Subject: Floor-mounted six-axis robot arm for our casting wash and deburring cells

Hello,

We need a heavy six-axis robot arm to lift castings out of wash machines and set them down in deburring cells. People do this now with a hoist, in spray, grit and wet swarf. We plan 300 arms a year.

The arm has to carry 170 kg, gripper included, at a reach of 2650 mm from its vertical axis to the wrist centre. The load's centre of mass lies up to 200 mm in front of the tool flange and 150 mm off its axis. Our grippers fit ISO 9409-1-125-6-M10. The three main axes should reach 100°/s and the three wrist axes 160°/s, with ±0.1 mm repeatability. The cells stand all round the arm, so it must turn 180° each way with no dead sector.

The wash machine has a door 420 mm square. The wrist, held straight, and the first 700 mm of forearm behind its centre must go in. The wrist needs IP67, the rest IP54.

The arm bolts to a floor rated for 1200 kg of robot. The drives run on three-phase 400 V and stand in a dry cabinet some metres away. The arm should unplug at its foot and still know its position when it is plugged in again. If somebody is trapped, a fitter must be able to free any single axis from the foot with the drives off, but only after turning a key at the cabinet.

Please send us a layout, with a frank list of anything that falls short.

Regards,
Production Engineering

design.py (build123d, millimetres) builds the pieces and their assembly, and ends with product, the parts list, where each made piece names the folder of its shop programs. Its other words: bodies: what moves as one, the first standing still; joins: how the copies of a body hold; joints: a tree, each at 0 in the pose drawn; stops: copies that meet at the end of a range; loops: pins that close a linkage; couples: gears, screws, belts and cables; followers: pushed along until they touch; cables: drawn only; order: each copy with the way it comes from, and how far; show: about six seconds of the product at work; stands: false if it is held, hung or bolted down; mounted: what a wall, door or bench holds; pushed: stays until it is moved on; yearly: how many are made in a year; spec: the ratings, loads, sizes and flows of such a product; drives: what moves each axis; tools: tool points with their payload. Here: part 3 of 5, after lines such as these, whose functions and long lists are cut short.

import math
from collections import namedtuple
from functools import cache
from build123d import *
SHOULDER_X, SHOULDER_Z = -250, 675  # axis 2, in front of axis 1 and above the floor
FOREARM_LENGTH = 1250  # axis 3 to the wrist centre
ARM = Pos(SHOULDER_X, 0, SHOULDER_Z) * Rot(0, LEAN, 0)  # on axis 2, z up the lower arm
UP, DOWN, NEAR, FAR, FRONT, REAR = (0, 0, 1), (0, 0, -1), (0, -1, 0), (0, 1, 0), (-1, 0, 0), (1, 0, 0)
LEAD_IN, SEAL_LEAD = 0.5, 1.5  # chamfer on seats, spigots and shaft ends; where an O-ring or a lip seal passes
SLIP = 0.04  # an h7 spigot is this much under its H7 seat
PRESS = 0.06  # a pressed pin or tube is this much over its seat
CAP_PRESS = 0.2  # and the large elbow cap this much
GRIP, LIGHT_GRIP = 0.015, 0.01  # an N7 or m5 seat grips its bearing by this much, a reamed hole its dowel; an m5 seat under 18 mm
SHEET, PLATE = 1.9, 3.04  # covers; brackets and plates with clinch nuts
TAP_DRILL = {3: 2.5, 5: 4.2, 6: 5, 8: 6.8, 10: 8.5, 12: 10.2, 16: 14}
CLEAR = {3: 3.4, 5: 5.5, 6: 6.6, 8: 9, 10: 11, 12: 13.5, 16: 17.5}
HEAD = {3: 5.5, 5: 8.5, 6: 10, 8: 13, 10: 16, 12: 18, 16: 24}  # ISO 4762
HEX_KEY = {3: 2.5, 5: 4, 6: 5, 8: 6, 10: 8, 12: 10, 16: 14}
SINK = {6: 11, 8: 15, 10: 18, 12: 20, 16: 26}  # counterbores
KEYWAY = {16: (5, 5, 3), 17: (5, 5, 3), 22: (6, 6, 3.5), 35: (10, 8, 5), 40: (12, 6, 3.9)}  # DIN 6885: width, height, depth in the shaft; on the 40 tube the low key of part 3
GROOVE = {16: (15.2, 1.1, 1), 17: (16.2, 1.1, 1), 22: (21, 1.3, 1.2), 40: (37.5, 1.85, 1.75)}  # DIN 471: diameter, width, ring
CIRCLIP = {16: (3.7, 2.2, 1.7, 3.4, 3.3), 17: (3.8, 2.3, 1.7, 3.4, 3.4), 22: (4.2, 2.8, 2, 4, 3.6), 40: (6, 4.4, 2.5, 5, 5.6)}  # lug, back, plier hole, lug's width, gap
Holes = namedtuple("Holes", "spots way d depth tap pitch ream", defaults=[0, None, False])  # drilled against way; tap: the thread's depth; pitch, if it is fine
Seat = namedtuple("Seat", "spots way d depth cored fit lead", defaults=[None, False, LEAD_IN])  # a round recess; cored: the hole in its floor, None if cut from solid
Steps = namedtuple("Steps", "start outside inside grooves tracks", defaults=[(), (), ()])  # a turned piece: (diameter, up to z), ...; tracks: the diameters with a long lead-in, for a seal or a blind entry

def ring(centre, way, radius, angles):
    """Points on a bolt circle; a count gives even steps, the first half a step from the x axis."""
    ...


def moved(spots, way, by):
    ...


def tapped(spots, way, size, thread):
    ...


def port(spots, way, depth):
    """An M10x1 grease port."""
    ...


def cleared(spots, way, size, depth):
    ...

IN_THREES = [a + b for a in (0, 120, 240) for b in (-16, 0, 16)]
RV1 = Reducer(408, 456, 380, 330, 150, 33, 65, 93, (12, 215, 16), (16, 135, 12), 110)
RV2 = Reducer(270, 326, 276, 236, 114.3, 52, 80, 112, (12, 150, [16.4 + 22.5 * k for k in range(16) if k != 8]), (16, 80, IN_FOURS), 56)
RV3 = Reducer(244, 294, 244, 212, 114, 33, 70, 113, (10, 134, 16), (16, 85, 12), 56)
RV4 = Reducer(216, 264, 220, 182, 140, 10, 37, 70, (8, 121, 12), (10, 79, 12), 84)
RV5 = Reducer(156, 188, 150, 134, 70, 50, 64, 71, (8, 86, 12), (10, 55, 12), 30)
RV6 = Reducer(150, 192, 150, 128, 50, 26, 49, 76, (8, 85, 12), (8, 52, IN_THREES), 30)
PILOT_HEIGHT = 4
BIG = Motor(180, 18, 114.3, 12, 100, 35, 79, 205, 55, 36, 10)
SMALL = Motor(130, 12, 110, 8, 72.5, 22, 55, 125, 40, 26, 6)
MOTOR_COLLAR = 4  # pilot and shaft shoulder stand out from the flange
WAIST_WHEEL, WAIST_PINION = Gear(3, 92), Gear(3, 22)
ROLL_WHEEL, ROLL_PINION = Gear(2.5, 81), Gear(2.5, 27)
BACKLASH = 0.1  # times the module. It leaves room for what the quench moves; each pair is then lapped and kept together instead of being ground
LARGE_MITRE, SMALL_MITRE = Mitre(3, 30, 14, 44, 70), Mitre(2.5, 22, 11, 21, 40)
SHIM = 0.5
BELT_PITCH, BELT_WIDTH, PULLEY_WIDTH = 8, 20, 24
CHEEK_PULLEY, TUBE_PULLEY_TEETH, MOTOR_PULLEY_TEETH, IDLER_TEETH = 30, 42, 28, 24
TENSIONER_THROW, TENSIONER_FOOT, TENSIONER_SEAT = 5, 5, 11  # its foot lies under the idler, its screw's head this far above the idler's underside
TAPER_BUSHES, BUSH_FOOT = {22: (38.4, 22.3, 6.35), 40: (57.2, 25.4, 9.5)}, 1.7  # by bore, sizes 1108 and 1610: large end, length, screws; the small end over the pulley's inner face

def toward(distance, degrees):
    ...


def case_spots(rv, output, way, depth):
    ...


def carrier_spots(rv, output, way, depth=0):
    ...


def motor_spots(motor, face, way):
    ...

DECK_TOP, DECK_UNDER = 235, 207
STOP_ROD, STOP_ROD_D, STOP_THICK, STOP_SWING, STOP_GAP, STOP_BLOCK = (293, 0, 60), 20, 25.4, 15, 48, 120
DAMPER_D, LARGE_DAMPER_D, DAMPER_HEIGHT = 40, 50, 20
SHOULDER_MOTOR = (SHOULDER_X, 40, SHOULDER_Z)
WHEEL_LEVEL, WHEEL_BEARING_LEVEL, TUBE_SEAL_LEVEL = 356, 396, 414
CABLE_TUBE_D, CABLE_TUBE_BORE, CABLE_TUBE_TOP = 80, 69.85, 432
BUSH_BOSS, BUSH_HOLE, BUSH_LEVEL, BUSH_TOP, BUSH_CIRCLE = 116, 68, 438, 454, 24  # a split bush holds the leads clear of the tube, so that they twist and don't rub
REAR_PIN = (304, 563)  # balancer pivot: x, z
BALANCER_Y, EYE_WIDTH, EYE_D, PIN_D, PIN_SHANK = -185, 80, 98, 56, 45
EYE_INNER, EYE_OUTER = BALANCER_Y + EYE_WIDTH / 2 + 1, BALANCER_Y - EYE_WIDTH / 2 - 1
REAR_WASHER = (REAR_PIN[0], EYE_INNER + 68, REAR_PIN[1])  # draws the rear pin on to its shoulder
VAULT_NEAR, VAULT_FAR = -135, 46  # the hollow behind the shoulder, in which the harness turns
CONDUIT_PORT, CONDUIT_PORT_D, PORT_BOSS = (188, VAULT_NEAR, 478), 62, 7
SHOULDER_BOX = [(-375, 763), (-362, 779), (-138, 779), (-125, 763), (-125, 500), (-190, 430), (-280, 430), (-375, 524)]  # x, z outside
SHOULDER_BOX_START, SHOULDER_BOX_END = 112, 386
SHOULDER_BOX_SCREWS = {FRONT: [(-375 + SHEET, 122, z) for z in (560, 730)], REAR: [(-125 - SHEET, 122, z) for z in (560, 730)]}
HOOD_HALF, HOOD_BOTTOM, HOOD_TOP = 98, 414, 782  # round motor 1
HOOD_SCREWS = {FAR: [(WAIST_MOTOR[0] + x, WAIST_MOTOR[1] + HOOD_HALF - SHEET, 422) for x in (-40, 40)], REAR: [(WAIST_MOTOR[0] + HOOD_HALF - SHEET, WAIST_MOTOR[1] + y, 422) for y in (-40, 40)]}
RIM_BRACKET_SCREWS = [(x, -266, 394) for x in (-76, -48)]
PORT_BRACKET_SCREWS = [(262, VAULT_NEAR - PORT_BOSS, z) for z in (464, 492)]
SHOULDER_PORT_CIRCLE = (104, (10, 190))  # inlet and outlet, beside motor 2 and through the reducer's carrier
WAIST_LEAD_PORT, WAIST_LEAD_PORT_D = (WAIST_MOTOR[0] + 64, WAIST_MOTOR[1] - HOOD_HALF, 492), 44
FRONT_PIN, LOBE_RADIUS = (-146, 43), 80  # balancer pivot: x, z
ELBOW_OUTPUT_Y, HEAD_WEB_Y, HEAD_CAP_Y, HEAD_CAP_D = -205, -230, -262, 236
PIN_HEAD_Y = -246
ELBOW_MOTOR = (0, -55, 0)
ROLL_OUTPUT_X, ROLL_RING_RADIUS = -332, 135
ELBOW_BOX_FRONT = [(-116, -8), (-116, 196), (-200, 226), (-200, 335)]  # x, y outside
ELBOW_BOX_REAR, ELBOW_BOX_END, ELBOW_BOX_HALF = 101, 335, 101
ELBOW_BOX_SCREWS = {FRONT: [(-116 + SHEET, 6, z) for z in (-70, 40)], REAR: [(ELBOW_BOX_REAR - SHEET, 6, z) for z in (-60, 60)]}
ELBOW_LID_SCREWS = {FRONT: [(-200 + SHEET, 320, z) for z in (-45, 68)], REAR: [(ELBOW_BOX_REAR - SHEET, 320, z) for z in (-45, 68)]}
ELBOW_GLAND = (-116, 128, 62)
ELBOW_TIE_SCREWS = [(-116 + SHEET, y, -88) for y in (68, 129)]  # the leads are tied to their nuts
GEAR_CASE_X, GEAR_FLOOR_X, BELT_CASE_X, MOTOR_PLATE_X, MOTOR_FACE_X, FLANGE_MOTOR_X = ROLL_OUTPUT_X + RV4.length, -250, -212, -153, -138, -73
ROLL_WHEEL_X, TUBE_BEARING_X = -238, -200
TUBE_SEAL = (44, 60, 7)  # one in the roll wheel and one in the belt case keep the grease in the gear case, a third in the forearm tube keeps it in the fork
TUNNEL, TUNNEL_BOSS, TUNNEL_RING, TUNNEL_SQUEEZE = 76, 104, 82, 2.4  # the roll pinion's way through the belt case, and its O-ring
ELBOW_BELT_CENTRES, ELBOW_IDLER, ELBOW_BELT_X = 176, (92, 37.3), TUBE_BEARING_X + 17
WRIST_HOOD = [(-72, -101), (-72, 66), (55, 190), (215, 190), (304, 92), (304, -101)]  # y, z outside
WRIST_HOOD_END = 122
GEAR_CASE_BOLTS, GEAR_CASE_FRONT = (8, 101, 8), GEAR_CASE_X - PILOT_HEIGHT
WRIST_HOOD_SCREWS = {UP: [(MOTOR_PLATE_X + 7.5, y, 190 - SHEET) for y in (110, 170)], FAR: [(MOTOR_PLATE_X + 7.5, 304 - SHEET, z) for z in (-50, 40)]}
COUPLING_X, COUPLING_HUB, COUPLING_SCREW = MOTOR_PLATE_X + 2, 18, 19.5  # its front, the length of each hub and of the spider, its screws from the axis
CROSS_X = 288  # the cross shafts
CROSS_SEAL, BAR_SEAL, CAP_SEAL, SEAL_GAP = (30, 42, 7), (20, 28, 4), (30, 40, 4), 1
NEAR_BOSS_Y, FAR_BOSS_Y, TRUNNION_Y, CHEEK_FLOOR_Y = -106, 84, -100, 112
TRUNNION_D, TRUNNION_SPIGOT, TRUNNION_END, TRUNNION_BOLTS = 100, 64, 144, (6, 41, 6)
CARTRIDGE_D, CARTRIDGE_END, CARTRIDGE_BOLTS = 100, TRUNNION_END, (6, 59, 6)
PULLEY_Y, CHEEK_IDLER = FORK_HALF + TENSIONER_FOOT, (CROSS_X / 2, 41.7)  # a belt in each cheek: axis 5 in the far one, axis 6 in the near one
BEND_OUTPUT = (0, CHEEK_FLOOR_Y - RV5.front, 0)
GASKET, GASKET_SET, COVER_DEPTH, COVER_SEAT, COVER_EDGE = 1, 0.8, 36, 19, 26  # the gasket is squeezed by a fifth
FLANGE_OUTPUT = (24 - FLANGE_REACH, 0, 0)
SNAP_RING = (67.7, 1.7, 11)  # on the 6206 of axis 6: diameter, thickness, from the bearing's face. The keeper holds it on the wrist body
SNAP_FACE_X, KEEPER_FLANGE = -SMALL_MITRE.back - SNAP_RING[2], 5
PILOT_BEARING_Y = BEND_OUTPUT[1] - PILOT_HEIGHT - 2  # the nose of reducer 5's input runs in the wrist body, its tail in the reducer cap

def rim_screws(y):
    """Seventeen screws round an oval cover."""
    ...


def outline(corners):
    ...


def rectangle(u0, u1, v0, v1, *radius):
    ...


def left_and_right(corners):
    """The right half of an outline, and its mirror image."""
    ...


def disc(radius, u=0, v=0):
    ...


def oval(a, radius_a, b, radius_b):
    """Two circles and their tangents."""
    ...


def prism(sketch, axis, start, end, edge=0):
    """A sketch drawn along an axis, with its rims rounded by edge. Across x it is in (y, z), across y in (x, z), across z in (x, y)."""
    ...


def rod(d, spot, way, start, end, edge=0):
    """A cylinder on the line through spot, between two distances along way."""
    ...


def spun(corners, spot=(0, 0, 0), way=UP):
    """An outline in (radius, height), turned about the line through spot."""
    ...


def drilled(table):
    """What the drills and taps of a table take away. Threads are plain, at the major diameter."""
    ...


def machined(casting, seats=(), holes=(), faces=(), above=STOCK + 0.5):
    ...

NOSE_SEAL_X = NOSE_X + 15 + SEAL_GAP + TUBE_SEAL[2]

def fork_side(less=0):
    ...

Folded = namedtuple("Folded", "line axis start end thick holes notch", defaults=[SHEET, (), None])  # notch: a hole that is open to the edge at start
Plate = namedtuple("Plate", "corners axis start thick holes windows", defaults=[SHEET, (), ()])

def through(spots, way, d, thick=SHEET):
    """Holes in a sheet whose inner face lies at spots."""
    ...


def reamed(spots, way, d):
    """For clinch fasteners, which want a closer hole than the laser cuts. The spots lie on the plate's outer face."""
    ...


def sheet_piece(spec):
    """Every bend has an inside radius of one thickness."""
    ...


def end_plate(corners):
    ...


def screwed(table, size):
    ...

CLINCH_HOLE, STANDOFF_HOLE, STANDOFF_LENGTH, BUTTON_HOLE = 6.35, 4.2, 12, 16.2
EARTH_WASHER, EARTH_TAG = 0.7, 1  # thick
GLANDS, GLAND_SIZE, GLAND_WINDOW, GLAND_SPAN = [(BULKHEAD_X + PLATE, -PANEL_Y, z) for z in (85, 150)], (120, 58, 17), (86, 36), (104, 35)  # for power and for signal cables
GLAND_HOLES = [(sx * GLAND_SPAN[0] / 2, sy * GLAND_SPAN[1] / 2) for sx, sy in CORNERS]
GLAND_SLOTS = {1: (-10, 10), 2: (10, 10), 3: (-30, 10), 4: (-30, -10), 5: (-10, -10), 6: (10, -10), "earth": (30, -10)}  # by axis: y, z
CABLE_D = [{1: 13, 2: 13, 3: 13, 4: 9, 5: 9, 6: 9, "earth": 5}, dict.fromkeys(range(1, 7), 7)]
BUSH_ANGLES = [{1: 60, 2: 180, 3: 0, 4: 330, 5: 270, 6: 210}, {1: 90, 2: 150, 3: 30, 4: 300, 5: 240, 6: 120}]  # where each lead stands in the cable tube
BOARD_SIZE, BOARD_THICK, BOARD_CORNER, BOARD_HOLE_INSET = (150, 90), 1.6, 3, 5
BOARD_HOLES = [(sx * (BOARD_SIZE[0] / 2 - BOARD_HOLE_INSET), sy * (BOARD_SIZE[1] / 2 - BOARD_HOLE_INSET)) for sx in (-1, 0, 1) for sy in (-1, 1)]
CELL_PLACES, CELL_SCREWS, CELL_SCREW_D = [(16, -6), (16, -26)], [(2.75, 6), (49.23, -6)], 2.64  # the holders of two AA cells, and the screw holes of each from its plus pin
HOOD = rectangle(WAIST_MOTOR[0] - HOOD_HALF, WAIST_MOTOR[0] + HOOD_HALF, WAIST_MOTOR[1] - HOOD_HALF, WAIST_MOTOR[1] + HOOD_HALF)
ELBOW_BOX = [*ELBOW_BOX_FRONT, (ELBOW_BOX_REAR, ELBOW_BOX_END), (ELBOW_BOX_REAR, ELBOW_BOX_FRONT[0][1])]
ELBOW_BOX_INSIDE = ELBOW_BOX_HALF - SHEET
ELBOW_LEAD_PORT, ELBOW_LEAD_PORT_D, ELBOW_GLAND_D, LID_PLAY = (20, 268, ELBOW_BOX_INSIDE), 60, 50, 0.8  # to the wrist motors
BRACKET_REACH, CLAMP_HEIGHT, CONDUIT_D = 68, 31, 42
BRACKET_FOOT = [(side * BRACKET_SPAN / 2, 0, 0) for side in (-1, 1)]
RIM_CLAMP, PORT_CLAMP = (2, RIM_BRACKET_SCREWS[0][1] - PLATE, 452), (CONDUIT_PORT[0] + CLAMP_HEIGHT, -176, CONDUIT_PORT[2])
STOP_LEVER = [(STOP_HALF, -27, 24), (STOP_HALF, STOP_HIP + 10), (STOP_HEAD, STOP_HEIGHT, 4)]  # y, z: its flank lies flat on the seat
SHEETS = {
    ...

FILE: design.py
    "Shoulder box front": Folded([(SHOULDER_X, SHOULDER_BOX[1][1]), SHOULDER_BOX[1], SHOULDER_BOX[0], SHOULDER_BOX[7], SHOULDER_BOX[6], (SHOULDER_X, SHOULDER_BOX[6][1])], "y", SHOULDER_BOX_START, SHOULDER_BOX_END, holes=[through(SHOULDER_BOX_SCREWS[FRONT], FRONT, CLEAR[6])]),
    "Shoulder box rear": Folded([(SHOULDER_X, SHOULDER_BOX[5][1]), *SHOULDER_BOX[5:1:-1], (SHOULDER_X, SHOULDER_BOX[2][1])], "y", SHOULDER_BOX_START, SHOULDER_BOX_END, holes=[through(SHOULDER_BOX_SCREWS[REAR], REAR, CLEAR[6])]),
    "Shoulder box end": Plate(end_plate(SHOULDER_BOX), "y", SHOULDER_BOX_END - SHEET),
    "Waist hood front": Folded([(HOOD[2][0] - SHEET, HOOD[2][1]), HOOD[3], (HOOD[0][0], HOOD[0][1] + SHEET)], "z", HOOD_BOTTOM, HOOD_TOP, holes=[through(HOOD_SCREWS[FAR], FAR, CLEAR[6])]),
    "Waist hood rear": Folded(HOOD[:3], "z", HOOD_BOTTOM, HOOD_TOP, holes=[through(HOOD_SCREWS[REAR], REAR, CLEAR[6])], notch=Holes([WAIST_LEAD_PORT], NEAR, WAIST_LEAD_PORT_D + 4, SHEET)),
    "Waist hood top": Plate(end_plate(HOOD), "z", HOOD_TOP - SHEET),
    "Elbow box front": Folded(ELBOW_BOX_FRONT[::-1], "z", -ELBOW_BOX_INSIDE, ELBOW_BOX_INSIDE, holes=[
        through(ELBOW_BOX_SCREWS[FRONT], FRONT, CLEAR[6]), through(ELBOW_LID_SCREWS[FRONT], FRONT, CLEAR[5]), Holes([ELBOW_GLAND], FRONT, ELBOW_GLAND_D, SHEET),
        reamed(moved(ELBOW_TIE_SCREWS, FRONT, SHEET), FRONT, CLINCH_HOLE)]),
    "Elbow box rear": Plate(rectangle(ELBOW_BOX_FRONT[0][1], ELBOW_BOX_END, -ELBOW_BOX_INSIDE, ELBOW_BOX_INSIDE), "x", ELBOW_BOX_REAR - SHEET, holes=[
        through(ELBOW_BOX_SCREWS[REAR], REAR, CLEAR[6]), through(ELBOW_LID_SCREWS[REAR], REAR, CLEAR[5])]),
    "Elbow box floor": Plate(ELBOW_BOX, "z", -ELBOW_BOX_HALF),
    "Elbow box roof": Plate(ELBOW_BOX, "z", ELBOW_BOX_INSIDE, holes=[through([ELBOW_LEAD_PORT], UP, ELBOW_LEAD_PORT_D)]),
    "Elbow box lid": Folded([(ELBOW_BOX_REAR - SHEET, ELBOW_BOX_END - 30), (ELBOW_BOX_REAR - SHEET, ELBOW_BOX_END), (ELBOW_BOX_FRONT[3][0] + SHEET, ELBOW_BOX_END), (ELBOW_BOX_FRONT[3][0] + SHEET, ELBOW_BOX_END - 30)],
                            "z", LID_PLAY - ELBOW_BOX_INSIDE, ELBOW_BOX_INSIDE - LID_PLAY, PLATE, [reamed(spots, way, CLINCH_HOLE) for way, spots in ELBOW_LID_SCREWS.items()]),
    "Wrist hood": Folded(WRIST_HOOD[::-1], "x", MOTOR_PLATE_X + 0.5, WRIST_HOOD_END, holes=screwed(WRIST_HOOD_SCREWS, 5)),
    "Wrist hood end": Plate([(y, max(z, WRIST_HOOD[0][1] + SHEET), r) for y, z, r in end_plate(WRIST_HOOD)], "x", WRIST_HOOD_END - SHEET),
    "Clamp bracket": Folded([(BRACKET_REACH + 34, -14), (BRACKET_REACH + 34, PLATE), (-16, PLATE)], "x", -28, 28, PLATE, [
        through(BRACKET_FOOT, UP, CLEAR[6], PLATE), through([(0, BRACKET_REACH, 0)], UP, CLEAR[6], PLATE)]),
    "Rim bracket": Plate([(-88, 381, 3), (-30, 381, 3), (-30, 408, 4), (23, 408, 3), (23, 488, 3), (-19, 488, 3), (-19, 426, 6), (-88, 407, 3)], "y", RIM_CLAMP[1], PLATE, [
        through(RIM_BRACKET_SCREWS, NEAR, CLEAR[6], PLATE), Holes([RIM_CLAMP], NEAR, CLEAR[6], PLATE)]),
    "Port bracket": Folded([(274, VAULT_NEAR - PORT_BOSS), (PORT_CLAMP[0], VAULT_NEAR - PORT_BOSS), (PORT_CLAMP[0], -198)], "z", 446, 510, PLATE, [
        through(PORT_BRACKET_SCREWS, NEAR, CLEAR[6], PLATE), Holes([PORT_CLAMP], FRONT, CLEAR[6], PLATE)]),
    "Waist stop": Plate(left_and_right(STOP_LEVER), "x", -STOP_THICK / 2, STOP_THICK, [Holes([(STOP_THICK / 2, 0, 0)], REAR, STOP_ROD_D + 0.1, STOP_THICK + 2, ream=True)]),
    "Cover gasket": Plate(None, "y", 0, GASKET, [through(rim_screws(0), FAR, CLEAR[5], GASKET)]),
}
GASKET_WIDTH = 15


def make_connection_cover():
    return sheet_piece(SHEETS["Connection cover"])


def make_connection_floor():
    return sheet_piece(SHEETS["Connection floor"])


def make_connection_bulkhead():
    return sheet_piece(SHEETS["Connection bulkhead"])


def make_connection_frame():
    return sheet_piece(SHEETS["Connection frame"])


def make_connection_plate():
    return sheet_piece(SHEETS["Connection plate"])


def make_service_plate():
    return sheet_piece(SHEETS["Service plate"])


def make_panel_gasket():
    return sheet_piece(SHEETS["Panel gasket"])


def make_hand_hole_cover():
    return sheet_piece(SHEETS["Hand hole cover"])


def make_cable_tray():
    return sheet_piece(SHEETS["Cable tray"])


def make_belt_cover():
    return sheet_piece(SHEETS["Belt cover"])


def make_shoulder_box_front():
    return sheet_piece(SHEETS["Shoulder box front"])


def make_shoulder_box_rear():
    return sheet_piece(SHEETS["Shoulder box rear"])


def make_shoulder_box_end():
    return sheet_piece(SHEETS["Shoulder box end"])


def make_waist_hood_front():
    return sheet_piece(SHEETS["Waist hood front"])


def make_waist_hood_rear():
    return sheet_piece(SHEETS["Waist hood rear"])


def make_waist_hood_top():
    return sheet_piece(SHEETS["Waist hood top"])


def make_elbow_box_front():
    return sheet_piece(SHEETS["Elbow box front"])


def make_elbow_box_rear():
    return sheet_piece(SHEETS["Elbow box rear"])


def make_elbow_box_floor():
    return sheet_piece(SHEETS["Elbow box floor"])


def make_elbow_box_roof():
    return sheet_piece(SHEETS["Elbow box roof"])


def make_elbow_box_lid():
    return sheet_piece(SHEETS["Elbow box lid"])


def make_wrist_hood():
    return sheet_piece(SHEETS["Wrist hood"])


def make_wrist_hood_end():
    return sheet_piece(SHEETS["Wrist hood end"])


def make_clamp_bracket():
    return sheet_piece(SHEETS["Clamp bracket"])


def make_rim_bracket():
    return sheet_piece(SHEETS["Rim bracket"])


def make_port_bracket():
    return sheet_piece(SHEETS["Port bracket"])


def make_waist_stop():
    return sheet_piece(SHEETS["Waist stop"])


def make_cover_gasket():
    with BuildPart() as gasket:
        add(prism(fork_side() - fork_side(GASKET_WIDTH), "y", 0, GASKET))
        add(drilled(SHEETS["Cover gasket"].holes), mode=Mode.SUBTRACT)
    return gasket.part


# ---------------------------------------------------------------- turned pieces and gears, all along z; only caps, ring and flange show
def tip(gear):
    return gear.module * (gear.teeth + 2)


def clip_groove(shaft, face, side):
    """The groove of a circlip that bears on a hub's face; side -1 if it lies below the face."""
    d, width, _ = GROOVE[shaft]
    return (d, *sorted((face, face + side * width)))


APEX_X = CROSS_X - FOREARM_LENGTH  # where the drive shafts meet the cross shafts, along axis 4
TUBE_SHOULDER, TUBE_END = TUBE_BEARING_X - APEX_X, MOTOR_PLATE_X - 1 - APEX_X
TUBE_PULLEY, TUBE_TRACK, BAR_END = ELBOW_BELT_X - APEX_X, ROLL_WHEEL_X - APEX_X, TUBE_END + 23
PULLEY_END = PULLEY_Y + PULLEY_WIDTH
SMALL_BACK, LARGE_BACK = SMALL_MITRE.back, LARGE_MITRE.back
REAR_PIN_END, CAP_THICK = REAR_WASHER[1] - EYE_OUTER - 2, 8
EYE_BEARING_Y, EYE_SPACER, EYE_BORE = BALANCER_Y - 14, 27, 76  # each eye turns on a spherical roller bearing, between the pin's shoulder and a spacer
CAP_FOOT, CAP_FLOOR, CAP_TOP = BEND_OUTPUT[1] + RV5.back, BEND_OUTPUT[1] + RV5.length + 0.5, CARTRIDGE_END - 1  # a cap carries the pulley of reducer 5, and keeps the grease off its belt
PULLEY_BOSS = 1
CAP_END = PULLEY_Y - PULLEY_BOSS
TRUNNION_SEAL_Z, CARTRIDGE_SEAL_Z = (back + 12 + SEAL_GAP + CROSS_SEAL[2] for back in (SMALL_BACK, LARGE_BACK))  # the floors of the seals' seats
BAR_SEAL_Z, NOSE_SEAL_Z = SMALL_BACK + 7 + SEAL_GAP + BAR_SEAL[2], NOSE_SEAL_X - CROSS_X
KEEPER_END = -FLANGE_OUTPUT[0] - RV6.length
CAP_PORTS = ring((0, 0, CAP_TOP), UP, 60, (90, 270))
TURNED = {
    "Cable tube": Steps(DECK_TOP - 8, [(140, DECK_TOP - 4), (RV1.bore + PRESS, DECK_TOP + 10), (CABLE_TUBE_D, CABLE_TUBE_TOP)], [(CABLE_TUBE_BORE, CABLE_TUBE_TOP)], tracks=[CABLE_TUBE_D]),  # its flange is shut in under the carrier
    "Waist wheel": Steps(0, [(tip(WAIST_WHEEL), 24), (108, 40), (100 + GRIP, 53)], [(96, 5), (86, 53)]),
    "Waist pinion": Steps(0, [(tip(WAIST_PINION), 28), (56, 77)], [(BIG.shaft, 77)]),
    "Roll wheel": Steps(0, [(tip(ROLL_WHEEL), 22)], [(56, 5), (48, 7), (TUBE_SEAL[1], 14), (86, 22)]),
    "Roll pinion": Steps(0, [(tip(ROLL_PINION), 22), (40, 96)], [(SMALL.shaft, 96)]),
    "Reducer cap": Steps(CAP_FOOT, [(RV5.flange, CAP_FOOT + 6), (157, CAP_TOP), (64, CAP_END)], [(RV5.tail, CAP_FLOOR), (CAP_SEAL[1], CAP_FLOOR + CAP_SEAL[2]), (37, CAP_END - 12), (47 - GRIP, CAP_END)]),
    "Bearing keeper": Steps(SMALL_BACK + 13.5, [(68, KEEPER_END - KEEPER_FLANGE), (RV6.tail - 0.1, KEEPER_END)], [(62.1, SMALL_BACK + 16), (57, KEEPER_END)]),  # centred on the ring that it holds
    "Bevel shaft": Steps(18, [(16, SMALL_BACK), (25 + GRIP, SMALL_BACK + 12), (CROSS_SEAL[0], TRUNNION_SEAL_Z + 3), (31.75, TRUNNION_END - 12), (25 + GRIP, TRUNNION_END), (22, PULLEY_END)],
                         grooves=[clip_groove(16, SMALL_MITRE.front, -1)], tracks=[CROSS_SEAL[0]]),
    "Cross shaft": Steps(40, [(22, LARGE_BACK), (25 + GRIP, LARGE_BACK + 12), (CROSS_SEAL[0], CARTRIDGE_SEAL_Z + 3), (31.75, CARTRIDGE_END - 12), (25 + GRIP, CARTRIDGE_END), (22, PULLEY_END)],
                         grooves=[clip_groove(22, LARGE_MITRE.front, -1)], tracks=[CROSS_SEAL[0]]),
    "Trunnion": Steps(SMALL_BACK, [(TRUNNION_SPIGOT - SLIP, -TRUNNION_Y), (TRUNNION_D + GRIP, TRUNNION_END)],
                      [(47 - GRIP, SMALL_BACK + 12), (CROSS_SEAL[1], TRUNNION_SEAL_Z), (38, TRUNNION_END - 12), (47 - GRIP, TRUNNION_END)], tracks=[TRUNNION_D + GRIP]),
    "Cartridge": Steps(LARGE_BACK, [(62, CHEEK_FLOOR_Y - 20), (CARTRIDGE_D - SLIP, CHEEK_FLOOR_Y), (132, CHEEK_FLOOR_Y + 12), (62, CARTRIDGE_END)],
                       [(47 - GRIP, LARGE_BACK + 12), (CROSS_SEAL[1], CARTRIDGE_SEAL_Z), (38, CARTRIDGE_END - 12), (47 - GRIP, CARTRIDGE_END)]),
    "Drive tube": Steps(SMALL_BACK, [(40 + GRIP, LARGE_BACK + 15), (TUBE_SEAL[0], NOSE_SEAL_Z + 4), (44.45, TUBE_TRACK), (TUBE_SEAL[0], TUBE_SHOULDER), (40 + GRIP, TUBE_END)],
                        [(30 - GRIP, SMALL_BACK + 7), (BAR_SEAL[1], BAR_SEAL_Z), (25.4, TUBE_END - 7), (30 - GRIP, TUBE_END)], [clip_groove(40, LARGE_MITRE.front, -1)]),
    "Drive bar": Steps(18, [(16, SMALL_BACK), (17 + LIGHT_GRIP, SMALL_BACK + 7), (BAR_SEAL[0], BAR_SEAL_Z + 4), (22.225, TUBE_END - 10), (20, TUBE_END - 7), (17 + LIGHT_GRIP, BAR_END)],
                       grooves=[clip_groove(16, SMALL_MITRE.front, -1), clip_groove(17, TUBE_END, 1)]),
    "Front pin": Steps(-12, [(104, -4), (88, 0), (PIN_D + PRESS, EYE_BEARING_Y - PIN_HEAD_Y), (PIN_SHANK + GRIP, 132)], [(90, -9.5)], tracks=[PIN_SHANK + GRIP]),  # a puller grips under its head
    "Rear pin": Steps(-14, [(98, 0), (PIN_D, EYE_BEARING_Y - EYE_OUTER), (PIN_SHANK + GRIP, REAR_PIN_END)], tracks=[PIN_SHANK + GRIP]),
    "Eye spacer": Steps(0, [(54, 4), (EYE_BORE - 1, EYE_SPACER - 4), (54, EYE_SPACER)], [(PIN_SHANK + 0.1, EYE_SPACER)]),  # its collar centres it in the eye within 0.5 until the pin's long chamfer finds it
    "Elbow cap": Steps(0, [(HEAD_CAP_D + CAP_PRESS, CAP_THICK)]),
    "Flange collar": Steps(0, [(190, 16), (184, 23)], [(RV6.nose + 0.1, 23)]),
    # ISO 9409-1-125-6-M10: rim 160 h8, recess 80 H7, six M10 and a 10 H7 dowel hole on 125
    "Tool flange": Steps(0, [(184, 8), (160, 24)], [(RV6.pilot, PILOT_HEIGHT + 1), (36, 16), (80, 24)]),
}
MITRE_KEY, PULLEY_KEY, CROSS_KEY, COUPLING_KEY = (16, 31, 16), (22, PULLEY_Y + PULLEY_WIDTH / 2, 20), (22, 57, 20), (17, TUBE_END + 12, 16)  # shaft, middle, length
KEYS = {
    "Bevel shaft": [MITRE_KEY, PULLEY_KEY],
    "Cross shaft": [CROSS_KEY, PULLEY_KEY],
    "Drive tube": [(40, 58, 22), (40, TUBE_PULLEY + 11, 22)],
    "Drive bar": [MITRE_KEY, COUPLING_KEY],
}
TEETH = {"Waist wheel": (WAIST_WHEEL, 0, 24), "Waist pinion": (WAIST_PINION, 0, 28), "Roll wheel": (ROLL_WHEEL, 0, 22), "Roll pinion": (ROLL_PINION, 0, 22)}
KEYED = {"Waist pinion": BIG.shaft, "Roll pinion": SMALL.shaft}
WAIST_WHEEL_BOLTS, ROLL_WHEEL_BOLTS = (8, 65, 6), (6, 36, 6)
TRUNNION_SINK, FLANGE_POCKET = 16, (15, 9)  # depth; width and depth
JACK_HOLE = (-100, 0, CAP_THICK)  # a long M6 screw lifts the cap out; a set screw plugs the hole
COLLAR_SCREWS = [((*toward(95, a), 8), (*toward(1, a), 0)) for a in (-45, 45)]  # on the far side
FACE_HOLES = {
    "Reducer cap": [cleared(ring((0, 0, CAP_FOOT + 6), UP, *RV5.case_bolts[1:]), UP, 8, 8), port(CAP_PORTS, UP, 14)._replace(tap=12)],
    "Bearing keeper": [Holes(ring((0, 0, KEEPER_END), UP, 51, 6), UP, 20, KEEPER_FLANGE + 1)],  # the grease passes to reducer 6
    "Rear pin": [tapped([(0, 0, REAR_PIN_END)], UP, 12, 27)],
    "Elbow cap": [tapped([JACK_HOLE], UP, 6, CAP_THICK + 2)],
    "Flange collar": [tapped([spot], way, 6, 22) for spot, way in COLLAR_SCREWS],
    "Waist wheel": [cleared(ring((0, 0, 24), UP, *WAIST_WHEEL_BOLTS[1:]), UP, 8, 26)],
    "Roll wheel": [cleared(ring((0, 0, 14), UP, *ROLL_WHEEL_BOLTS[1:]), UP, 6, 16)],
    "Trunnion": [cleared(ring((0, 0, TRUNNION_END), UP, *TRUNNION_BOLTS[1:]), UP, 6, 46)],
    "Cartridge": [cleared(ring((0, 0, CHEEK_FLOOR_Y + 12), UP, *CARTRIDGE_BOLTS[1:]), UP, 6, 14)],
    "Tool flange": [cleared(ring((0, 0, 24 - FLANGE_POCKET[1]), UP, *RV6.carrier_bolts[1:]), UP, 8, 17), tapped(ring((0, 0, 24), UP, 62.5, 6), UP, 10, 15), Holes(ring((0, 0, 24), UP, 62.5, [60]), UP, 10, 14, ream=True)],
}
FACE_SEATS = {
    "Trunnion": [Seat(ring((0, 0, TRUNNION_END), UP, *TRUNNION_BOLTS[1:]), UP, SINK[6], TRUNNION_SINK)],
    "Tool flange": [Seat([(-105, 0, 24)], UP, 60, 15)],  # the zero notch in its rim
}


def contour(start, steps, inside, plain=(), tracks=()):
    """(radius, z) along the outside or the inside of a turned piece. Its edges are broken, except on the plain diameters."""
    beyond = math.inf if inside else 0
    radii, points = [beyond, *[d / 2 for d, _ in steps], beyond], []
    for z, a, b in zip([start, *[z for _, z in steps]], radii, radii[1:]):
        edge, corner = sorted((a, b), reverse=not inside)
        c = 0 if 2 * edge in plain else min(SEAL_LEAD if 2 * edge in tracks else LEAD_IN, abs(a - b) / 2)
        run = [(corner, z)] * (corner != beyond) + [(edge + (c if inside else -c), z)] + [(edge, z + (c if edge == b else -c))] * bool(c)
        points += run if edge == b else run[::-1]
    return points


def half_section(spec, plain=()):
    """The outside and the inside of a turned piece, both from its start to its end."""
    end = spec.outside[-1][1]
    inside = contour(spec.start, spec.inside, True) if spec.inside else [(0, spec.start), (0, end)]
    if spec.inside and spec.inside[-1][1] < end:  # a recess with a floor
        d, z = spec.inside[-1]
        inside = [*inside[:-2], (d / 2, z), (0, z), (0, end)]
    return contour(spec.start, spec.outside, False, plain, spec.tracks), inside


def keyway(shaft, start, end):
    """A hub's keyway, toward +x."""
    width, height, depth = KEYWAY[shaft]
    return prism(rectangle(0, shaft / 2 + height - depth + 0.3, -width / 2, width / 2), "z", start, end)


def key_shape(shaft, middle, length):
    """A round-ended key in its seat, toward +x."""
    width, height, depth = KEYWAY[shaft]
    run = (length - width) / 2
    return prism(oval((0, middle - run), width / 2, (0, middle + run), width / 2), "x", shaft / 2 - depth, shaft / 2 - depth + height)


def flank(module, teeth, radius, backlash):
    """Half the angle of an involute tooth at a radius."""
    pitch = module * teeth / 2
    involute = lambda r: math.tan(a := math.acos(min(pitch * math.cos(math.radians(20)) / r, 1))) - a
    return math.degrees((math.pi * module / 2 - backlash / 2) / 2 / pitch + involute(pitch) - involute(radius))


def toothed(gear):
    """The outline of a spur gear, with a tooth on +x."""
    pitch = gear.module * gear.teeth / 2
    root, top = pitch - 1.25 * gear.module, pitch + gear.module
    low = max(root, pitch * math.cos(math.radians(20)))
    edges, step = [], 360 / gear.teeth
    for k in range(gear.teeth):
        at = lambda r, side, turn=k * step: toward(r, turn + side * flank(*gear, max(r, low), BACKLASH * gear.module))
        rising, falling = ([at(r, side) for r in (low, (low + top) / 2, top)] for side in (-1, 1))
        edges += [Edge.make_three_point_arc(*rising), Edge.make_line(rising[2], falling[2]), Edge.make_three_point_arc(*falling[::-1]), Edge.make_line(at(root, 1), at(root, -1, (k + 1) * step))]
        if low > root:
            edges += [Edge.make_line(at(root, side), at(low, side)) for side in (-1, 1)]
    return Face(Wire(edges))


def turned_piece(name):
    spec = TURNED[name]
    outside, inside = half_section(spec, [tip(TEETH[name][0])] if name in TEETH else [])
    with BuildPart() as piece:
        add(spun(outside + inside[::-1]))
        for d, start, end in spec.grooves:
            add(spun(rectangle(d / 2, d / 2 + 3, start, end)), mode=Mode.SUBTRACT)
        if name in TEETH:
            gear, start, end = TEETH[name]
            add(prism(disc(tip(gear)) - toothed(gear), "z", start, end), mode=Mode.SUBTRACT)
        if name in KEYED:
            add(keyway(KEYED[name], spec.start, spec.outside[-1][1]), mode=Mode.SUBTRACT)
        for key in KEYS.get(name, ()):
            add(key_shape(*key), mode=Mode.SUBTRACT)
    return machined(piece.part, FACE_SEATS.get(name, ()), FACE_HOLES.get(name, ()))


def make_cable_tube():
    return turned_piece("Cable tube")


def make_waist_wheel():
    return turned_piece("Waist wheel")


def make_waist_pinion():
    return turned_piece("Waist pinion")


def make_roll_wheel():
    return turned_piece("Roll wheel")


def make_roll_pinion():
    return turned_piece("Roll pinion")


def make_reducer_cap():
    return turned_piece("Reducer cap")


def make_bearing_keeper():
    return turned_piece("Bearing keeper")


def make_bevel_shaft():
    return turned_piece("Bevel shaft")


def make_cross_shaft():
    return turned_piece("Cross shaft")


def make_trunnion():
    return turned_piece("Trunnion")


def make_cartridge():
    return turned_piece("Cartridge")


def make_drive_tube():
    return turned_piece("Drive tube")


def make_drive_bar():
    return turned_piece("Drive bar")


def make_front_pin():
    return turned_piece("Front pin")


def make_rear_pin():
    return turned_piece("Rear pin")


def make_eye_spacer():
    return turned_piece("Eye spacer")


def make_elbow_cap():
    return turned_piece("Elbow cap")


def make_flange_collar():
    return turned_piece("Flange collar")


def make_tool_flange():
    width, depth = FLANGE_POCKET
    radius, spread = RV6.carrier_bolts[1], max(IN_THREES[:3])
    with BuildPart() as flange:
        add(turned_piece("Tool flange"))
        with BuildSketch(Plane.XY.offset(24)):  # the bolt heads lie in three pockets
            for middle in IN_THREES[1::3]:
                SlotArc(Edge.make_circle(radius, start_angle=middle - spread, end_angle=middle + spread), width)
        extrude(amount=-depth, mode=Mode.SUBTRACT)
    return flange.part


def make_board():
    with BuildPart() as board:
        with BuildSketch():
            RectangleRounded(*BOARD_SIZE, BOARD_CORNER)
            with Locations(*BOARD_HOLES):
                Circle(1.6, mode=Mode.SUBTRACT)
            with Locations(*CELL_PLACES), Locations(*CELL_SCREWS):
                Circle(CELL_SCREW_D / 2, mode=Mode.SUBTRACT)
        extrude(amount=BOARD_THICK)
    return board.part


# ---------------------------------------------------------------- bought units and standard parts
RUN = 0.05  # running clearance inside a bought unit


def sleeve(outer, inner, start, end):
    return spun(rectangle(inner / 2, outer / 2, start, end))


def built(solids, less=()):
    """A simple bought part: solids, less cuts."""
    with BuildPart() as part:
        for solid in solids:
            add(solid)
        for cut in less:
            add(cut, mode=Mode.SUBTRACT)
    return part.part


def main_bearings(rv, play):
    """The two angular-contact bearings between carrier and case: balls, or in reducer 4 rollers."""
    over, wide = (22, 16) if rv is RV4 else (8, 12)
    return [sleeve(rv.carrier + over + 2 * play, rv.carrier - 4, z - wide - play, z + play) for z in (-8, 14 + wide - rv.length)]


def case_sink(rv):
    return 0 if rv in (RV2, RV5) else rv.case_bolts[0] + 1


CARRIER_SINK = {RV4.carrier: 11, RV5.carrier: 14}  # these two are bolted right through
O_RING = 3
WAIST_DRAIN = (0, -RV1.nose / 2, -24)  # the lowest point of the waist's grease


def o_ring_level(rv):
    return -rv.front + 9 if rv is RV5 else -rv.back - 9


def o_ring_seat(rv):
    return rv.nose if rv is RV5 else rv.tail


def case_threads(rv):
    return [tapped(ring((0, 0, -rv.length), DOWN, *GEAR_CASE_BOLTS[1:]), DOWN, 8, 16)] if rv is RV4 else [port([WAIST_DRAIN], NEAR, 36)] if rv is RV1 else []


def carrier_threads(rv):
    size = rv.carrier_bolts[0]
    return [] if rv.carrier in CARRIER_SINK else [tapped(carrier_spots(rv, (0, 0, 0), UP), UP, size, 2 * size)]


def make_reducer_case(rv):
    size, seat = rv.case_bolts[0], o_ring_seat(rv)
    nose, tail = (rv.nose - SLIP * (rv is RV5)) / 2, (rv.tail - SLIP) / 2
    shape = [(rv.carrier / 2 + RUN, -3), (nose - 1, -3), (nose, -4), (nose, -rv.front), (rv.flange / 2, -rv.front, 2), (rv.flange / 2, -rv.back), (tail, -rv.back), (tail, 1 - rv.length), (tail - 1, -rv.length), (rv.carrier / 2 + RUN, -rv.length)]
    spots = case_spots(rv, (0, 0, 0), UP, rv.front)
    sinks = [[rod(HEAD[size] + 1, p, UP, -case_sink(rv), 0) for p in spots]] if case_sink(rv) else []
    groove = sleeve(seat + 2, seat - 1.6 * O_RING, o_ring_level(rv) - 2, o_ring_level(rv) + 2)
    cover = [rod(rv.carrier + 2, (0, 0, 0), UP, -rv.length, 1.5 - rv.length)] * (rv is RV2)  # closes the tail where the case turns
    return built([spun(shape), *cover], [main_bearings(rv, RUN), groove, [rod(CLEAR[size], p, UP, rv.front - rv.back, 0) for p in spots], *sinks, *[drilled([row]) for row in case_threads(rv)]])


def make_reducer_carrier(rv):
    size, rear = rv.carrier_bolts[0], 2 - rv.length
    spots = carrier_spots(rv, (0, 0, 0), UP)
    closed = rv is RV6
    bore = [rod(rv.bore + 2 * RUN * (rv is not RV1), (0, 0, 0), UP, -rv.length, -9 if closed else 5), sleeve(rv.bore + 8 + 2 * RUN, 1, -45 - RUN, -35 + RUN)]
    bolts = [drilled(carrier_threads(rv))] if carrier_threads(rv) else [[rod(CLEAR[size], p, UP, rear, 0) for p in spots], [rod(HEAD[size] + 1, p, UP, rear, rear + CARRIER_SINK[rv.carrier]) for p in spots]]
    grease_ways = [rod(8, p, UP, rear, 0) for p in ring((0, 0, 0), UP, *SHOULDER_PORT_CIRCLE) if rv is RV2]
    return built([rod(rv.carrier, (0, 0, 0), UP, rear, 0), rod(rv.pilot - SLIP, (0, 0, 0), UP, 0, PILOT_HEIGHT), *main_bearings(rv, 0)], [*bore, *bolts, *grease_ways])


def input_threads(rv):
    """Where a centre gear's wheel is bolted on."""
    bolts, level = {RV1.carrier: (WAIST_WHEEL_BOLTS, DECK_TOP - WHEEL_LEVEL), RV4.carrier: (ROLL_WHEEL_BOLTS, ROLL_OUTPUT_X - ROLL_WHEEL_X)}.get(rv.carrier, (None, 0))
    return [tapped(ring((0, 0, level), DOWN, *bolts[1:]), DOWN, bolts[0], 15)] if bolts else []


def make_reducer_input(rv):
    """The centre gear, input gear or input shaft; its teeth aren't drawn."""
    axis, collar = ((0, 0, 0), UP), sleeve(rv.bore + 8, rv.bore - 4, -45, -35)
    if rv is RV1:
        level = DECK_TOP - WHEEL_LEVEL
        return built([rod(rv.bore - 2 * RUN, *axis, level, -18), collar, rod(150, *axis, level, level + 18), rod(96 - SLIP, *axis, level - 4, level)], [rod(86, *axis, -200, 0), drilled(input_threads(rv))])
    if rv is RV4:
        level = ROLL_OUTPUT_X - ROLL_WHEEL_X
        return built([rod(rv.bore, *axis, level, -8), collar, rod(56 - SLIP, *axis, level - 4, level)], [rod(48, *axis, -200, 0), drilled(input_threads(rv))])
    if rv in (RV2, RV3):
        mouth, side = (SHOULDER_MOTOR[1] - MOTOR_COLLAR, -1) if rv is RV2 else (ELBOW_OUTPUT_Y - ELBOW_MOTOR[1] + MOTOR_COLLAR, 1)
        span = sorted((mouth, mouth + side * BIG.reach))
        return built([rod(rv.bore, *axis, *sorted((mouth, mouth + side * (146 if rv is RV2 else 130)))), collar], [rod(BIG.shaft, *axis, *span), keyway(BIG.shaft, *span)])
    if rv is RV5:
        level = lambda y: BEND_OUTPUT[1] - y
        journals = [rod(d, *axis, level(end), -10) for d, end in ((rv.bore, CAP_END - 12), (25 + GRIP, CAP_END), (22, PULLEY_END))]
        nose = [rod(d, *axis, -10, level(end)) for d, end in ((20, PILOT_BEARING_Y), (17 + LIGHT_GRIP, PILOT_BEARING_Y - 7))]
        return built([*journals, collar, *nose], [key_shape(22, level(PULLEY_KEY[1]), PULLEY_KEY[2])])
    level = lambda reach: FLANGE_OUTPUT[0] + reach
    d, start, end = clip_groove(16, level(SMALL_MITRE.front), -1)
    return built([rod(rv.bore, *axis, level(SMALL_BACK), -10), collar, rod(rv.bore + GRIP, *axis, level(SMALL_BACK), level(SMALL_BACK + 16)), rod(36, *axis, level(SMALL_BACK + 16), level(SMALL_BACK + 22)),
                  rod(16, *axis, level(18), -10)], [sleeve(30, d, start, end), key_shape(16, level(MITRE_KEY[1]), MITRE_KEY[2])])


def make_o_ring(rv):
    seat = o_ring_seat(rv)
    with BuildPart() as o_ring:
        with Locations((0, 0, o_ring_level(rv))):
            Torus(seat / 2 - 0.4 * O_RING, O_RING / 2)
    return o_ring.part


def make_tunnel_ring():
    with BuildPart() as o_ring:
        with Locations((0, 0, -TUNNEL_SQUEEZE / 2)):
            Torus((TUNNEL_RING + O_RING) / 2, O_RING / 2)
    return o_ring.part


def octagon(across):
    return [toward(across / 2 / math.cos(math.radians(22.5)), 22.5 + 45 * k) for k in range(8)]


def make_motor_frame(m):
    """Flange on z = 0, shaft toward +z."""
    axis, half = ((0, 0, 0), UP), m.square / 2
    return built([prism(rectangle(-half, half, -half, half, 10), "z", -m.flange, 0), prism(octagon(m.square - 6), "z", -m.frame, -m.flange), rod(m.pilot - SLIP, *axis, 0, MOTOR_COLLAR - 1)],
                 [rod(m.shaft + 8 + 2 * RUN, *axis, -m.frame, 5), rod(half + 1, *axis, 25 - m.frame - RUN, RUN - 30), [rod(CLEAR[m.bolt], p, UP, -m.flange, 0) for p in motor_spots(m, *axis)]])


def rotor_threads(m):
    return [tapped([(0, 0, m.reach)], UP, m.end_thread, 2.5 * m.end_thread)]


def make_motor_rotor(m):
    axis = ((0, 0, 0), UP)
    return built([rod(m.shaft, *axis, 0, m.reach), rod(m.shaft + 8, *axis, 4 - m.frame - m.brake, MOTOR_COLLAR), rod(m.square / 2, *axis, 25 - m.frame, -30), rod(10, *axis, -m.frame - m.brake - 12, -m.frame), key_shape(m.shaft, m.reach / 2 + 3, m.reach - 16)], [drilled(rotor_threads(m))])


def motor_sockets(m):
    """Place, way and diameter of the keyed connectors for power and brake, and for the encoder."""
    rear = -m.frame - m.brake
    if m is BIG:
        return [((0, side * 60, rear - 14), DOWN, d) for side, d in ((-1, 30), (1, 22))]
    return [((72, side * 17, rear + m.brake / 2), REAR, d) for side, d in ((-1, 24), (1, 18))]


def make_motor_brake(m):
    axis, rear = ((0, 0, 0), UP), -m.frame - m.brake
    return built([rod(m.square - 14, *axis, rear, -m.frame), *[rod(d, spot, way, -24, 0) for spot, way, d in motor_sockets(m)]], [rod(m.shaft + 9, *axis, rear + 3, 0), rod(11, *axis, rear, 0)])


def make_motor_encoder(m):
    axis, rear = ((0, 0, 0), UP), -m.frame - m.brake
    return built([rod(0.45 * m.square, *axis, rear - m.encoder, rear, 2)], [rod(11, *axis, rear - 14, rear)])

def make_mitre_gear(g, bore, hub):
    """A stock mitre gear: apex at the origin, hub toward +z, a tooth on +x. Its ground zerol teeth are drawn straight"""
    g = g._replace(front=g.front + SHIM, back=g.back - SHIM)
    cone, teeth = g.module * g.teeth / math.sqrt(2), g.teeth * math.sqrt(2)
    along, out, pitch = Vector(1, 0, 1).normalized(), Vector(1, 0, -1).normalized(), g.module * teeth / 2
    inner = 1 - g.face / cone
    radii = [pitch + g.module * h for h in (-1.5, -0.9, -0.45, 0, 0.5, 1)]
    shape = [toward(r, side * flank(g.module, teeth, r, 0.5)) for side, rs in ((-1, radii), (1, radii[::-1])) for r in rs]
    heel = [along * cone + out * (u - pitch) + Vector(0, v, 0) for u, v in shape]
    tooth = Solid.make_loft([Wire.make_polygon(heel), Wire.make_polygon([p * inner for p in heel])], ruled=True)
    root, under = (along * (cone + 0.2) - out * g.module * h for h in (1.25, 2.6))
    toe = root * (inner - 0.01)
    front = [(toe.X - 4, toe.Z + 2), (toe.X - 4, g.front)] if g.front > toe.Z + 2 else [(toe.X - 1, g.front)]
    body = spun([(0, g.front), *front[::-1], (toe.X, toe.Z), (root.X, root.Z), (under.X, under.Z), (hub / 2 + 6, under.Z + 1), (hub / 2 + 6, g.back - 2), (hub / 2, g.back - 2), (hub / 2, g.back), (0, g.back)])
    return built([body, [Rot(0, 0, 360 * k / g.teeth) * tooth for k in range(g.teeth)]], [rod(bore, (0, 0, 0), UP, 0, g.back), keyway(bore, 0, g.back)])


def make_shim(bore, outside):
    return built([sleeve(outside, bore + 0.1, 0, SHIM)])


BELT_LAND, BELT_BACK = 0.69, 1.55
BELT_TOOTH = [(-2.7, 0), (-1.5, 3.1), (1.5, 3.1), (2.7, 0)]  # along the belt, depth


def pitch_radius(teeth):
    return teeth * BELT_PITCH / 2 / math.pi


def pulley_rim(teeth, flanges):
    """From z = 0, with a groove on +x. With one flange the belt slides on from the end."""
    land = pitch_radius(teeth) - BELT_LAND
    rim = [toward(land - 1.1 * depth, 360 * k / teeth + math.degrees(1.08 * u / land)) for k in range(teeth) for u, depth in BELT_TOOTH]
    return [prism(rim, "z", 1.5, PULLEY_WIDTH), *[rod(round(2 * land) + 7, (0, 0, 0), UP, z, z + 1.5) for z in (0, PULLEY_WIDTH - 1.5)[:flanges]]]


def make_pulley(teeth, bore, hub, hub_length, flanges=1, shaft=None):
    """Its hub lies below z = 0."""
    axis = ((0, 0, 0), UP)
    return built([*pulley_rim(teeth, flanges), rod(hub, *axis, -hub_length, 0)], [rod(bore, *axis, -hub_length, PULLEY_WIDTH), keyway(shaft or bore, -hub_length, PULLEY_WIDTH)])


def bush_body(bore):
    """A taper bush, 8 degrees in all; and its two screws, which lie half in the pulley."""
    large, length, screw = TAPER_BUSHES[bore]
    small, top = large - 2 * length * math.tan(math.radians(4)), BUSH_FOOT + length
    cone = spun([(0, BUSH_FOOT), (small / 2, BUSH_FOOT), (large / 2, top), (0, top)])
    return [cone, *[rod(screw, (0, side * (large / 2 - 1), top), UP, -1.7 * screw, 0) for side in (-1, 1)]]


def make_bushed_pulley(teeth, bore, hub, hub_length, flanges=1):
    return built([make_pulley(teeth, bore + 0.2, hub, hub_length, flanges, bore)], bush_body(bore))


def make_taper_bush(bore):
    """Slit opposite its keyway. The screws that draw it on to the shaft come with it, and are drawn as part of it"""
    large, length, screw = TAPER_BUSHES[bore]
    span = (BUSH_FOOT, BUSH_FOOT + length)
    sockets = [prism([(x, y + side * (large / 2 - 1)) for x, y in hexagon(round(screw / 2))], "z", span[1] - screw / 2, span[1]) for side in (-1, 1)]
    return built(bush_body(bore), [rod(bore, (0, 0, 0), UP, *span), keyway(bore, *span), prism(rectangle(-large, 0, -0.75, 0.75), "z", *span), sockets])


def belt_line(belt, outward=0):
    """A run and an arc for each wheel, from where the belt leaves the first; outward of the pitch line."""
    wheels, runs, edges = [(Vector(centre), pitch_radius(teeth) + outward) for centre, teeth in belt.wheels], [], []
    for (a, radius_a), (b, radius_b) in zip(wheels, wheels[1:] + wheels[:1]):
        along = (b - a).normalized().rotate(Axis.Z, math.degrees(math.asin((radius_a - radius_b) / (b - a).length)))
        runs.append((a + along.cross(Vector(UP)) * radius_a, b + along.cross(Vector(UP)) * radius_b, along))
    for (start, end, along), (onward, _, _) in zip(runs, runs[1:] + runs[:1]):
        edges += [Edge.make_line(start, end), Edge.make_tangent_arc(end, along, onward)]
    return edges


def in_belt(belt, k, shift=0):
    """The place of a belt's wheel, turned until its grooves take the belt's teeth. shift: how far the belt has run on."""
    line, (centre, teeth) = belt_line(belt), belt.wheels[k]
    pitch, before = sum(edge.length for edge in line) / belt.teeth, sum(edge.length for edge in line[:2 * k])
    x, y, _ = line[2 * k] @ 0 - Vector(centre)
    return Pos(*centre) * Rot(0, 0, math.degrees(math.atan2(y, x) + ((pitch / 2 + shift - before) % pitch - pitch) / pitch_radius(teeth)))


def make_belt(belt, shift=0):
    line = belt_line(belt)
    length = sum(edge.length for edge in line)

    def point(s, depth):
        for edge in line:
            if s <= edge.length:
                return tuple(edge @ (s / edge.length) - (edge % (s / edge.length)).cross(Vector(UP)) * (BELT_LAND + depth))[:2]
            s -= edge.length

    inside = [point(((k + 0.5) * length / belt.teeth + shift + u) % length, depth) for k in range(belt.teeth) for u, depth in BELT_TOOTH]
    return built([prism(Face(Wire(belt_line(belt, BELT_BACK))) - outline(inside), "z", (PULLEY_WIDTH - BELT_WIDTH) / 2, (PULLEY_WIDTH + BELT_WIDTH) / 2)])


def make_tensioner_hub():
    """An eccentric that a hexagon key turns; the screw clamps it where it is set."""
    axis, screw = ((0, 0, 0), UP), ((TENSIONER_THROW, 0, 0), UP)
    return built([rod(28, *axis, -TENSIONER_FOOT, PULLEY_WIDTH), sleeve(31, 26, 6, PULLEY_WIDTH - 6)],
                 [rod(8.4, *screw, -TENSIONER_FOOT, 40), rod(13.6, *screw, TENSIONER_SEAT, 40), prism([(x - 8, y) for x, y in hexagon(6)], "z", TENSIONER_SEAT, 40)])


def make_tensioner_roller():
    axis = ((0, 0, 0), UP)
    return built(pulley_rim(IDLER_TEETH, 2), [rod(28 + 2 * RUN, *axis, 0, PULLEY_WIDTH), rod(31 + 2 * RUN, *axis, 6 - RUN, PULLEY_WIDTH - 6 + RUN)])


COUPLING_SCREWS = [(-COUPLING_SCREW, 5, k * COUPLING_HUB) for k in (0.5, 2.5)]  # under their heads
COUPLING_THREADS = [Holes(moved(COUPLING_SCREWS, NEAR, 6), FAR, 6, 24, 20)]


def make_coupling():
    """Two slit clamping hubs; the jaws and the spider between them are drawn as one ring"""
    axis, hub = ((0, 0, 0), UP), COUPLING_HUB
    hubs = [(17, 0, hub), (SMALL.shaft, 2 * hub, 3 * hub)]
    bores = [cut for d, start, end in hubs for cut in (rod(d, *axis, start, end), keyway(d, start, end), prism(rectangle(-30, 0, -1, 1), "z", start, end))]
    return built([rod(53, *axis, 0, 3 * hub), *[rod(55, *axis, start, end) for _, start, end in hubs]],
                 [rod(28, *axis, hub, 2 * hub), *bores, *[[rod(d, spot, FAR, *span) for spot in COUPLING_SCREWS] for d, span in ((SINK[6], (0, 30)), (CLEAR[6], (-5, 0)), (6, (-30, 0)))]])


BEARINGS = {"6005": (25, 47, 12), "6206": (30, 62, 16), "6008": (40, 68, 15), "6903": (17, 30, 7), "6820": (100, 125, 13), "2209": (45, 85, 28)}


@cache
def make_ring(name, outer):
    bore, outside, width = BEARINGS[name]
    race = bore + 0.32 * (outside - bore)
    snap_ring = [sleeve(SNAP_RING[0], outside - 1, SNAP_RING[2], SNAP_RING[2] + SNAP_RING[1])] * (name == "6206")
    return built([sleeve(outside, race + 2 * RUN, 0, width), *snap_ring] if outer else [sleeve(race, bore, 0, width)])


def make_shaft_seal(shaft, outside, width):
    """Its open side, toward +z, faces the grease."""
    wall = min(2, width / 3.5)
    lip = shaft / 2 + 1.5 * wall
    return built([spun([(shaft / 2, 0), (outside / 2, 0), (outside / 2, width), (outside / 2 - wall, width), (outside / 2 - wall, wall), (lip, wall), (lip, width - wall), (shaft / 2, width - wall)])])


@cache
def make_circlip(shaft):
    """DIN 471, sprung into its groove."""
    (groove, _, thick), (lug, back, hole, wide, gap) = GROOVE[shaft], CIRCLIP[shaft]
    inner, across = groove / 2, gap / 2 + wide / 2
    with BuildPart() as clip:
        with BuildSketch() as flat:
            with Locations((0, 0.2 * back)):
                Circle(inner + 0.8 * back)
            with Locations((-across, -0.6 * inner), (across, -0.6 * inner)):
                Rectangle(wide, inner + lug, align=(Align.CENTER, Align.MAX))
            Circle(inner + lug, mode=Mode.INTERSECT)
            Circle(inner, mode=Mode.SUBTRACT)
            Rectangle(gap, inner + 2 * lug, align=(Align.CENTER, Align.MAX), mode=Mode.SUBTRACT)
            fillet(flat.vertices(), 0.15 * back)
            down = math.sqrt((inner + lug - hole) ** 2 - across**2)
            with Locations((-across, -down), (across, -down)):
                Circle(hole / 2, mode=Mode.SUBTRACT)
        extrude(amount=thick)
    return clip.part


@cache
def make_key(shaft, length):
    """DIN 6885 A."""
    width, height, _ = KEYWAY[shaft]
    with BuildPart() as key:
        with BuildSketch():
            SlotOverall(length, width)
        extrude(amount=height)
        chamfer(key.faces().sort_by(Axis.Z)[0].edges() + key.faces().sort_by(Axis.Z)[-1].edges(), 0.3)
    return key.part


def make_dowel(d, length):
    """ISO 2338."""
    return built([spun([(0, 0), (0.4 * d, 0), (d / 2, 0.1 * d), (d / 2, length - 0.1 * d), (0.4 * d, length), (0, length)])])


@cache
def make_screw(size, length):
    """ISO 4762."""
    with BuildPart() as screw:
        add(spun([(0, -length), (size / 2 - 0.6, -length), (size / 2, 0.6 - length), (size / 2, 0), (HEAD[size] / 2, 0), (HEAD[size] / 2, 0.9 * size), (0.44 * HEAD[size], size), (0, size)]))
        with BuildSketch(Plane.XY.offset(size)):
            RegularPolygon(HEX_KEY[size] / 2, 6, major_radius=False)
        extrude(amount=-0.55 * size, mode=Mode.SUBTRACT)
    return screw.part


def make_plug():
    """DIN 908 M10x1."""
    axis = ((0, 0, 0), UP)
    return built([rod(10, *axis, -8, 0), rod(14, *axis, 0, 3)], [prism(hexagon(5), "z", -2, 3)])


def make_vent():
    """A breather valve in an M10x1 plug."""
    axis = ((0, 0, 0), UP)
    return built([rod(10, *axis, -8, 0), prism(hexagon(13), "z", 0, 4), rod(11, *axis, 4, 7, 1)], [rod(4, *axis, -8, 3)])


def make_set_screw(length):
    """ISO 4026, M6."""
    return built([spun([(0, -length), (2, -length), (3, 1 - length), (3, -0.5), (2.5, 0), (0, 0)])], [prism(hexagon(3), "z", -3.5, 0)])


def hexagon(across_flats):
    return [toward(across_flats / math.sqrt(3), 60 * k) for k in range(6)]


def make_large_washer():
    """ISO 7093, M5."""
    return built([sleeve(15, 5.3, 0, 1)])


def make_lock_nut():
    """ISO 7040, M6."""
    axis = ((0, 0, 0), UP)
    return built([prism(hexagon(10), "z", 0, 5.2), rod(9, *axis, 5.2, 7)], [rod(6, *axis, 0, 7)])


def make_clinch_nut():
    """A blind M5 nut, its collar on the back of the sheet."""
    axis = ((0, 0, 0), UP)
    return built([rod(CLINCH_HOLE, *axis, -1, 10.2), rod(8.7, *axis, 0, 2.5)], [rod(5, *axis, -1, 6.1), rod(TAP_DRILL[5], *axis, 0, 8.5)])


def make_standoff():
    """A blind M3 standoff, flush with the sheet's outer face."""
    axis = ((0, 0, 0), UP)
    return built([rod(STANDOFF_HOLE, *axis, 0, STANDOFF_LENGTH)], [rod(3, *axis, STANDOFF_LENGTH - 5, STANDOFF_LENGTH), rod(TAP_DRILL[3], *axis, STANDOFF_LENGTH - 7, STANDOFF_LENGTH)])


def make_cable_bush():
    """Split, with a hole that grips each lead."""
    leads = [rod(CABLE_D[which][axis], (*toward(BUSH_CIRCLE, angle), 0), UP, BUSH_LEVEL, BUSH_TOP) for which, angles in enumerate(BUSH_ANGLES) for axis, angle in angles.items()]
    return built([rod(BUSH_HOLE + 2, (0, 0, 0), UP, BUSH_LEVEL, BUSH_TOP)], leads)


def make_tube_guard():
    """Its rounded lip covers the cable tube's mouth, which lies on z = 0."""
    return built([spun([(32.5, -5, 3), (40, -5, 2), (40, 0), (35, 0), (35, 30), (32.5, 30, 2)])])


def make_gland(sizes):
    """A split frame that seals and grips plugged cables, each in its own grommet."""
    (long, wide, thick), cable = GLAND_SIZE, lambda d, u, v: rod(d, (u, v, 0), UP, 0, GLAND_SIZE[2])
    return built([prism(rectangle(-long / 2, long / 2, -wide / 2, wide / 2, 4), "z", 0, thick)], [[cable(d, *GLAND_SLOTS[axis]) for axis, d in sizes.items()], [cable(CLEAR[5], *hole) for hole in GLAND_HOLES]])


def make_grommet(hole):
    """For a sheet that lies from z = 0."""
    return built([sleeve(hole + 6, hole - 8, -3, SHEET + 3)], [sleeve(hole + 8, hole, 0, SHEET)])


BUTTON_TRAVEL, BUTTON_DEPTH, BUTTON_PANEL, BUTTON_TABS = 2.5, 33, 2, (-4, 0, 4)


def make_button_body():
    """A 16 mm panel push button; its head seats on z = 0."""
    tabs = [prism(rectangle(x - 0.25, x + 0.25, -1.4, 1.4), "z", -BUTTON_DEPTH, -26) for x in BUTTON_TABS]
    return built([spun([(0, -26), (7, -26), (7, -15), (8, -15), (8, 0), (9, 0), (9, 1.2), (8.2, 2), (0, 2)]), tabs], [rod(12.2, (0, 0, 0), UP, -0.6 - BUTTON_TRAVEL, 2)])


def make_button():
    return built([rod(12, (0, 0, 0), UP, -0.5, 2.3, 0.25)])


def make_button_nut():
    """Drawn behind the catalogue's panel."""
    return built([prism(hexagon(18), "z", -BUTTON_PANEL - 3, -BUTTON_PANEL)], [rod(16.08, (0, 0, 0), UP, -10, 0)])


def make_earth_tag():
    return built([prism(oval((0, 0), 6, (0, 14), 3), "z", 0, EARTH_TAG), rod(6, (0, 14, 3.5), FAR, -4, 6)], [rod(6.4, (0, 0, 0), UP, 0, EARTH_TAG)])


def make_earth_washer():
    """DIN 6798 A, M6, pressed flat; it lies below z = 0."""
    with BuildPart() as washer:
        with BuildSketch():
            Circle(5.5)
            Circle(3.2, mode=Mode.SUBTRACT)
            with PolarLocations(5.5, 12):
                Rectangle(2.4, 0.4, mode=Mode.SUBTRACT)
        extrude(amount=-EARTH_WASHER)
    return washer.part


def make_damper(d, stud):
    return built([spun([(0, 0), (d / 2, 0), (d / 2, DAMPER_HEIGHT, 4), (0, DAMPER_HEIGHT)]), rod(stud, (0, 0, 0), UP, -10, 0)])


def make_clamp():
    """Holds the conduit along y, above its foot."""
    centre = ((0, 0, CLAMP_HEIGHT), FAR)
    return built([rod(54, *centre, -15, 15, 2), prism(rectangle(-17, 17, -14, 14, 3), "z", 0, 16)], [rod(CONDUIT_D + 0.5, *centre, -16, 16), rod(6, (0, 0, 0), UP, 0, 8.5)])


def make_socket(d):
    axis, half = ((0, 0, 0), UP), (d / 2 + 14) / math.sqrt(2) + 7
    return built([prism(rectangle(-half, half, -half, half, 6), "z", 0, 4), rod(d, *axis, -22, 30)], [rod(d - 6, *axis, 12, 30), [rod(CLEAR[5], p, UP, 0, 4) for p in ring(*axis, d / 2 + 14, 4)]])


FRONT_EYE = (ARM * Pos(FRONT_PIN[0], BALANCER_Y, FRONT_PIN[1])).position
REAR_EYE = Vector(REAR_PIN[0], BALANCER_Y, REAR_PIN[1])
BALANCER_LENGTH, BALANCER_D, BALANCER_ROD = (REAR_EYE - FRONT_EYE).length, 90, 50
GUARD_END, BOOT_END = 412, 604  # from the front eye
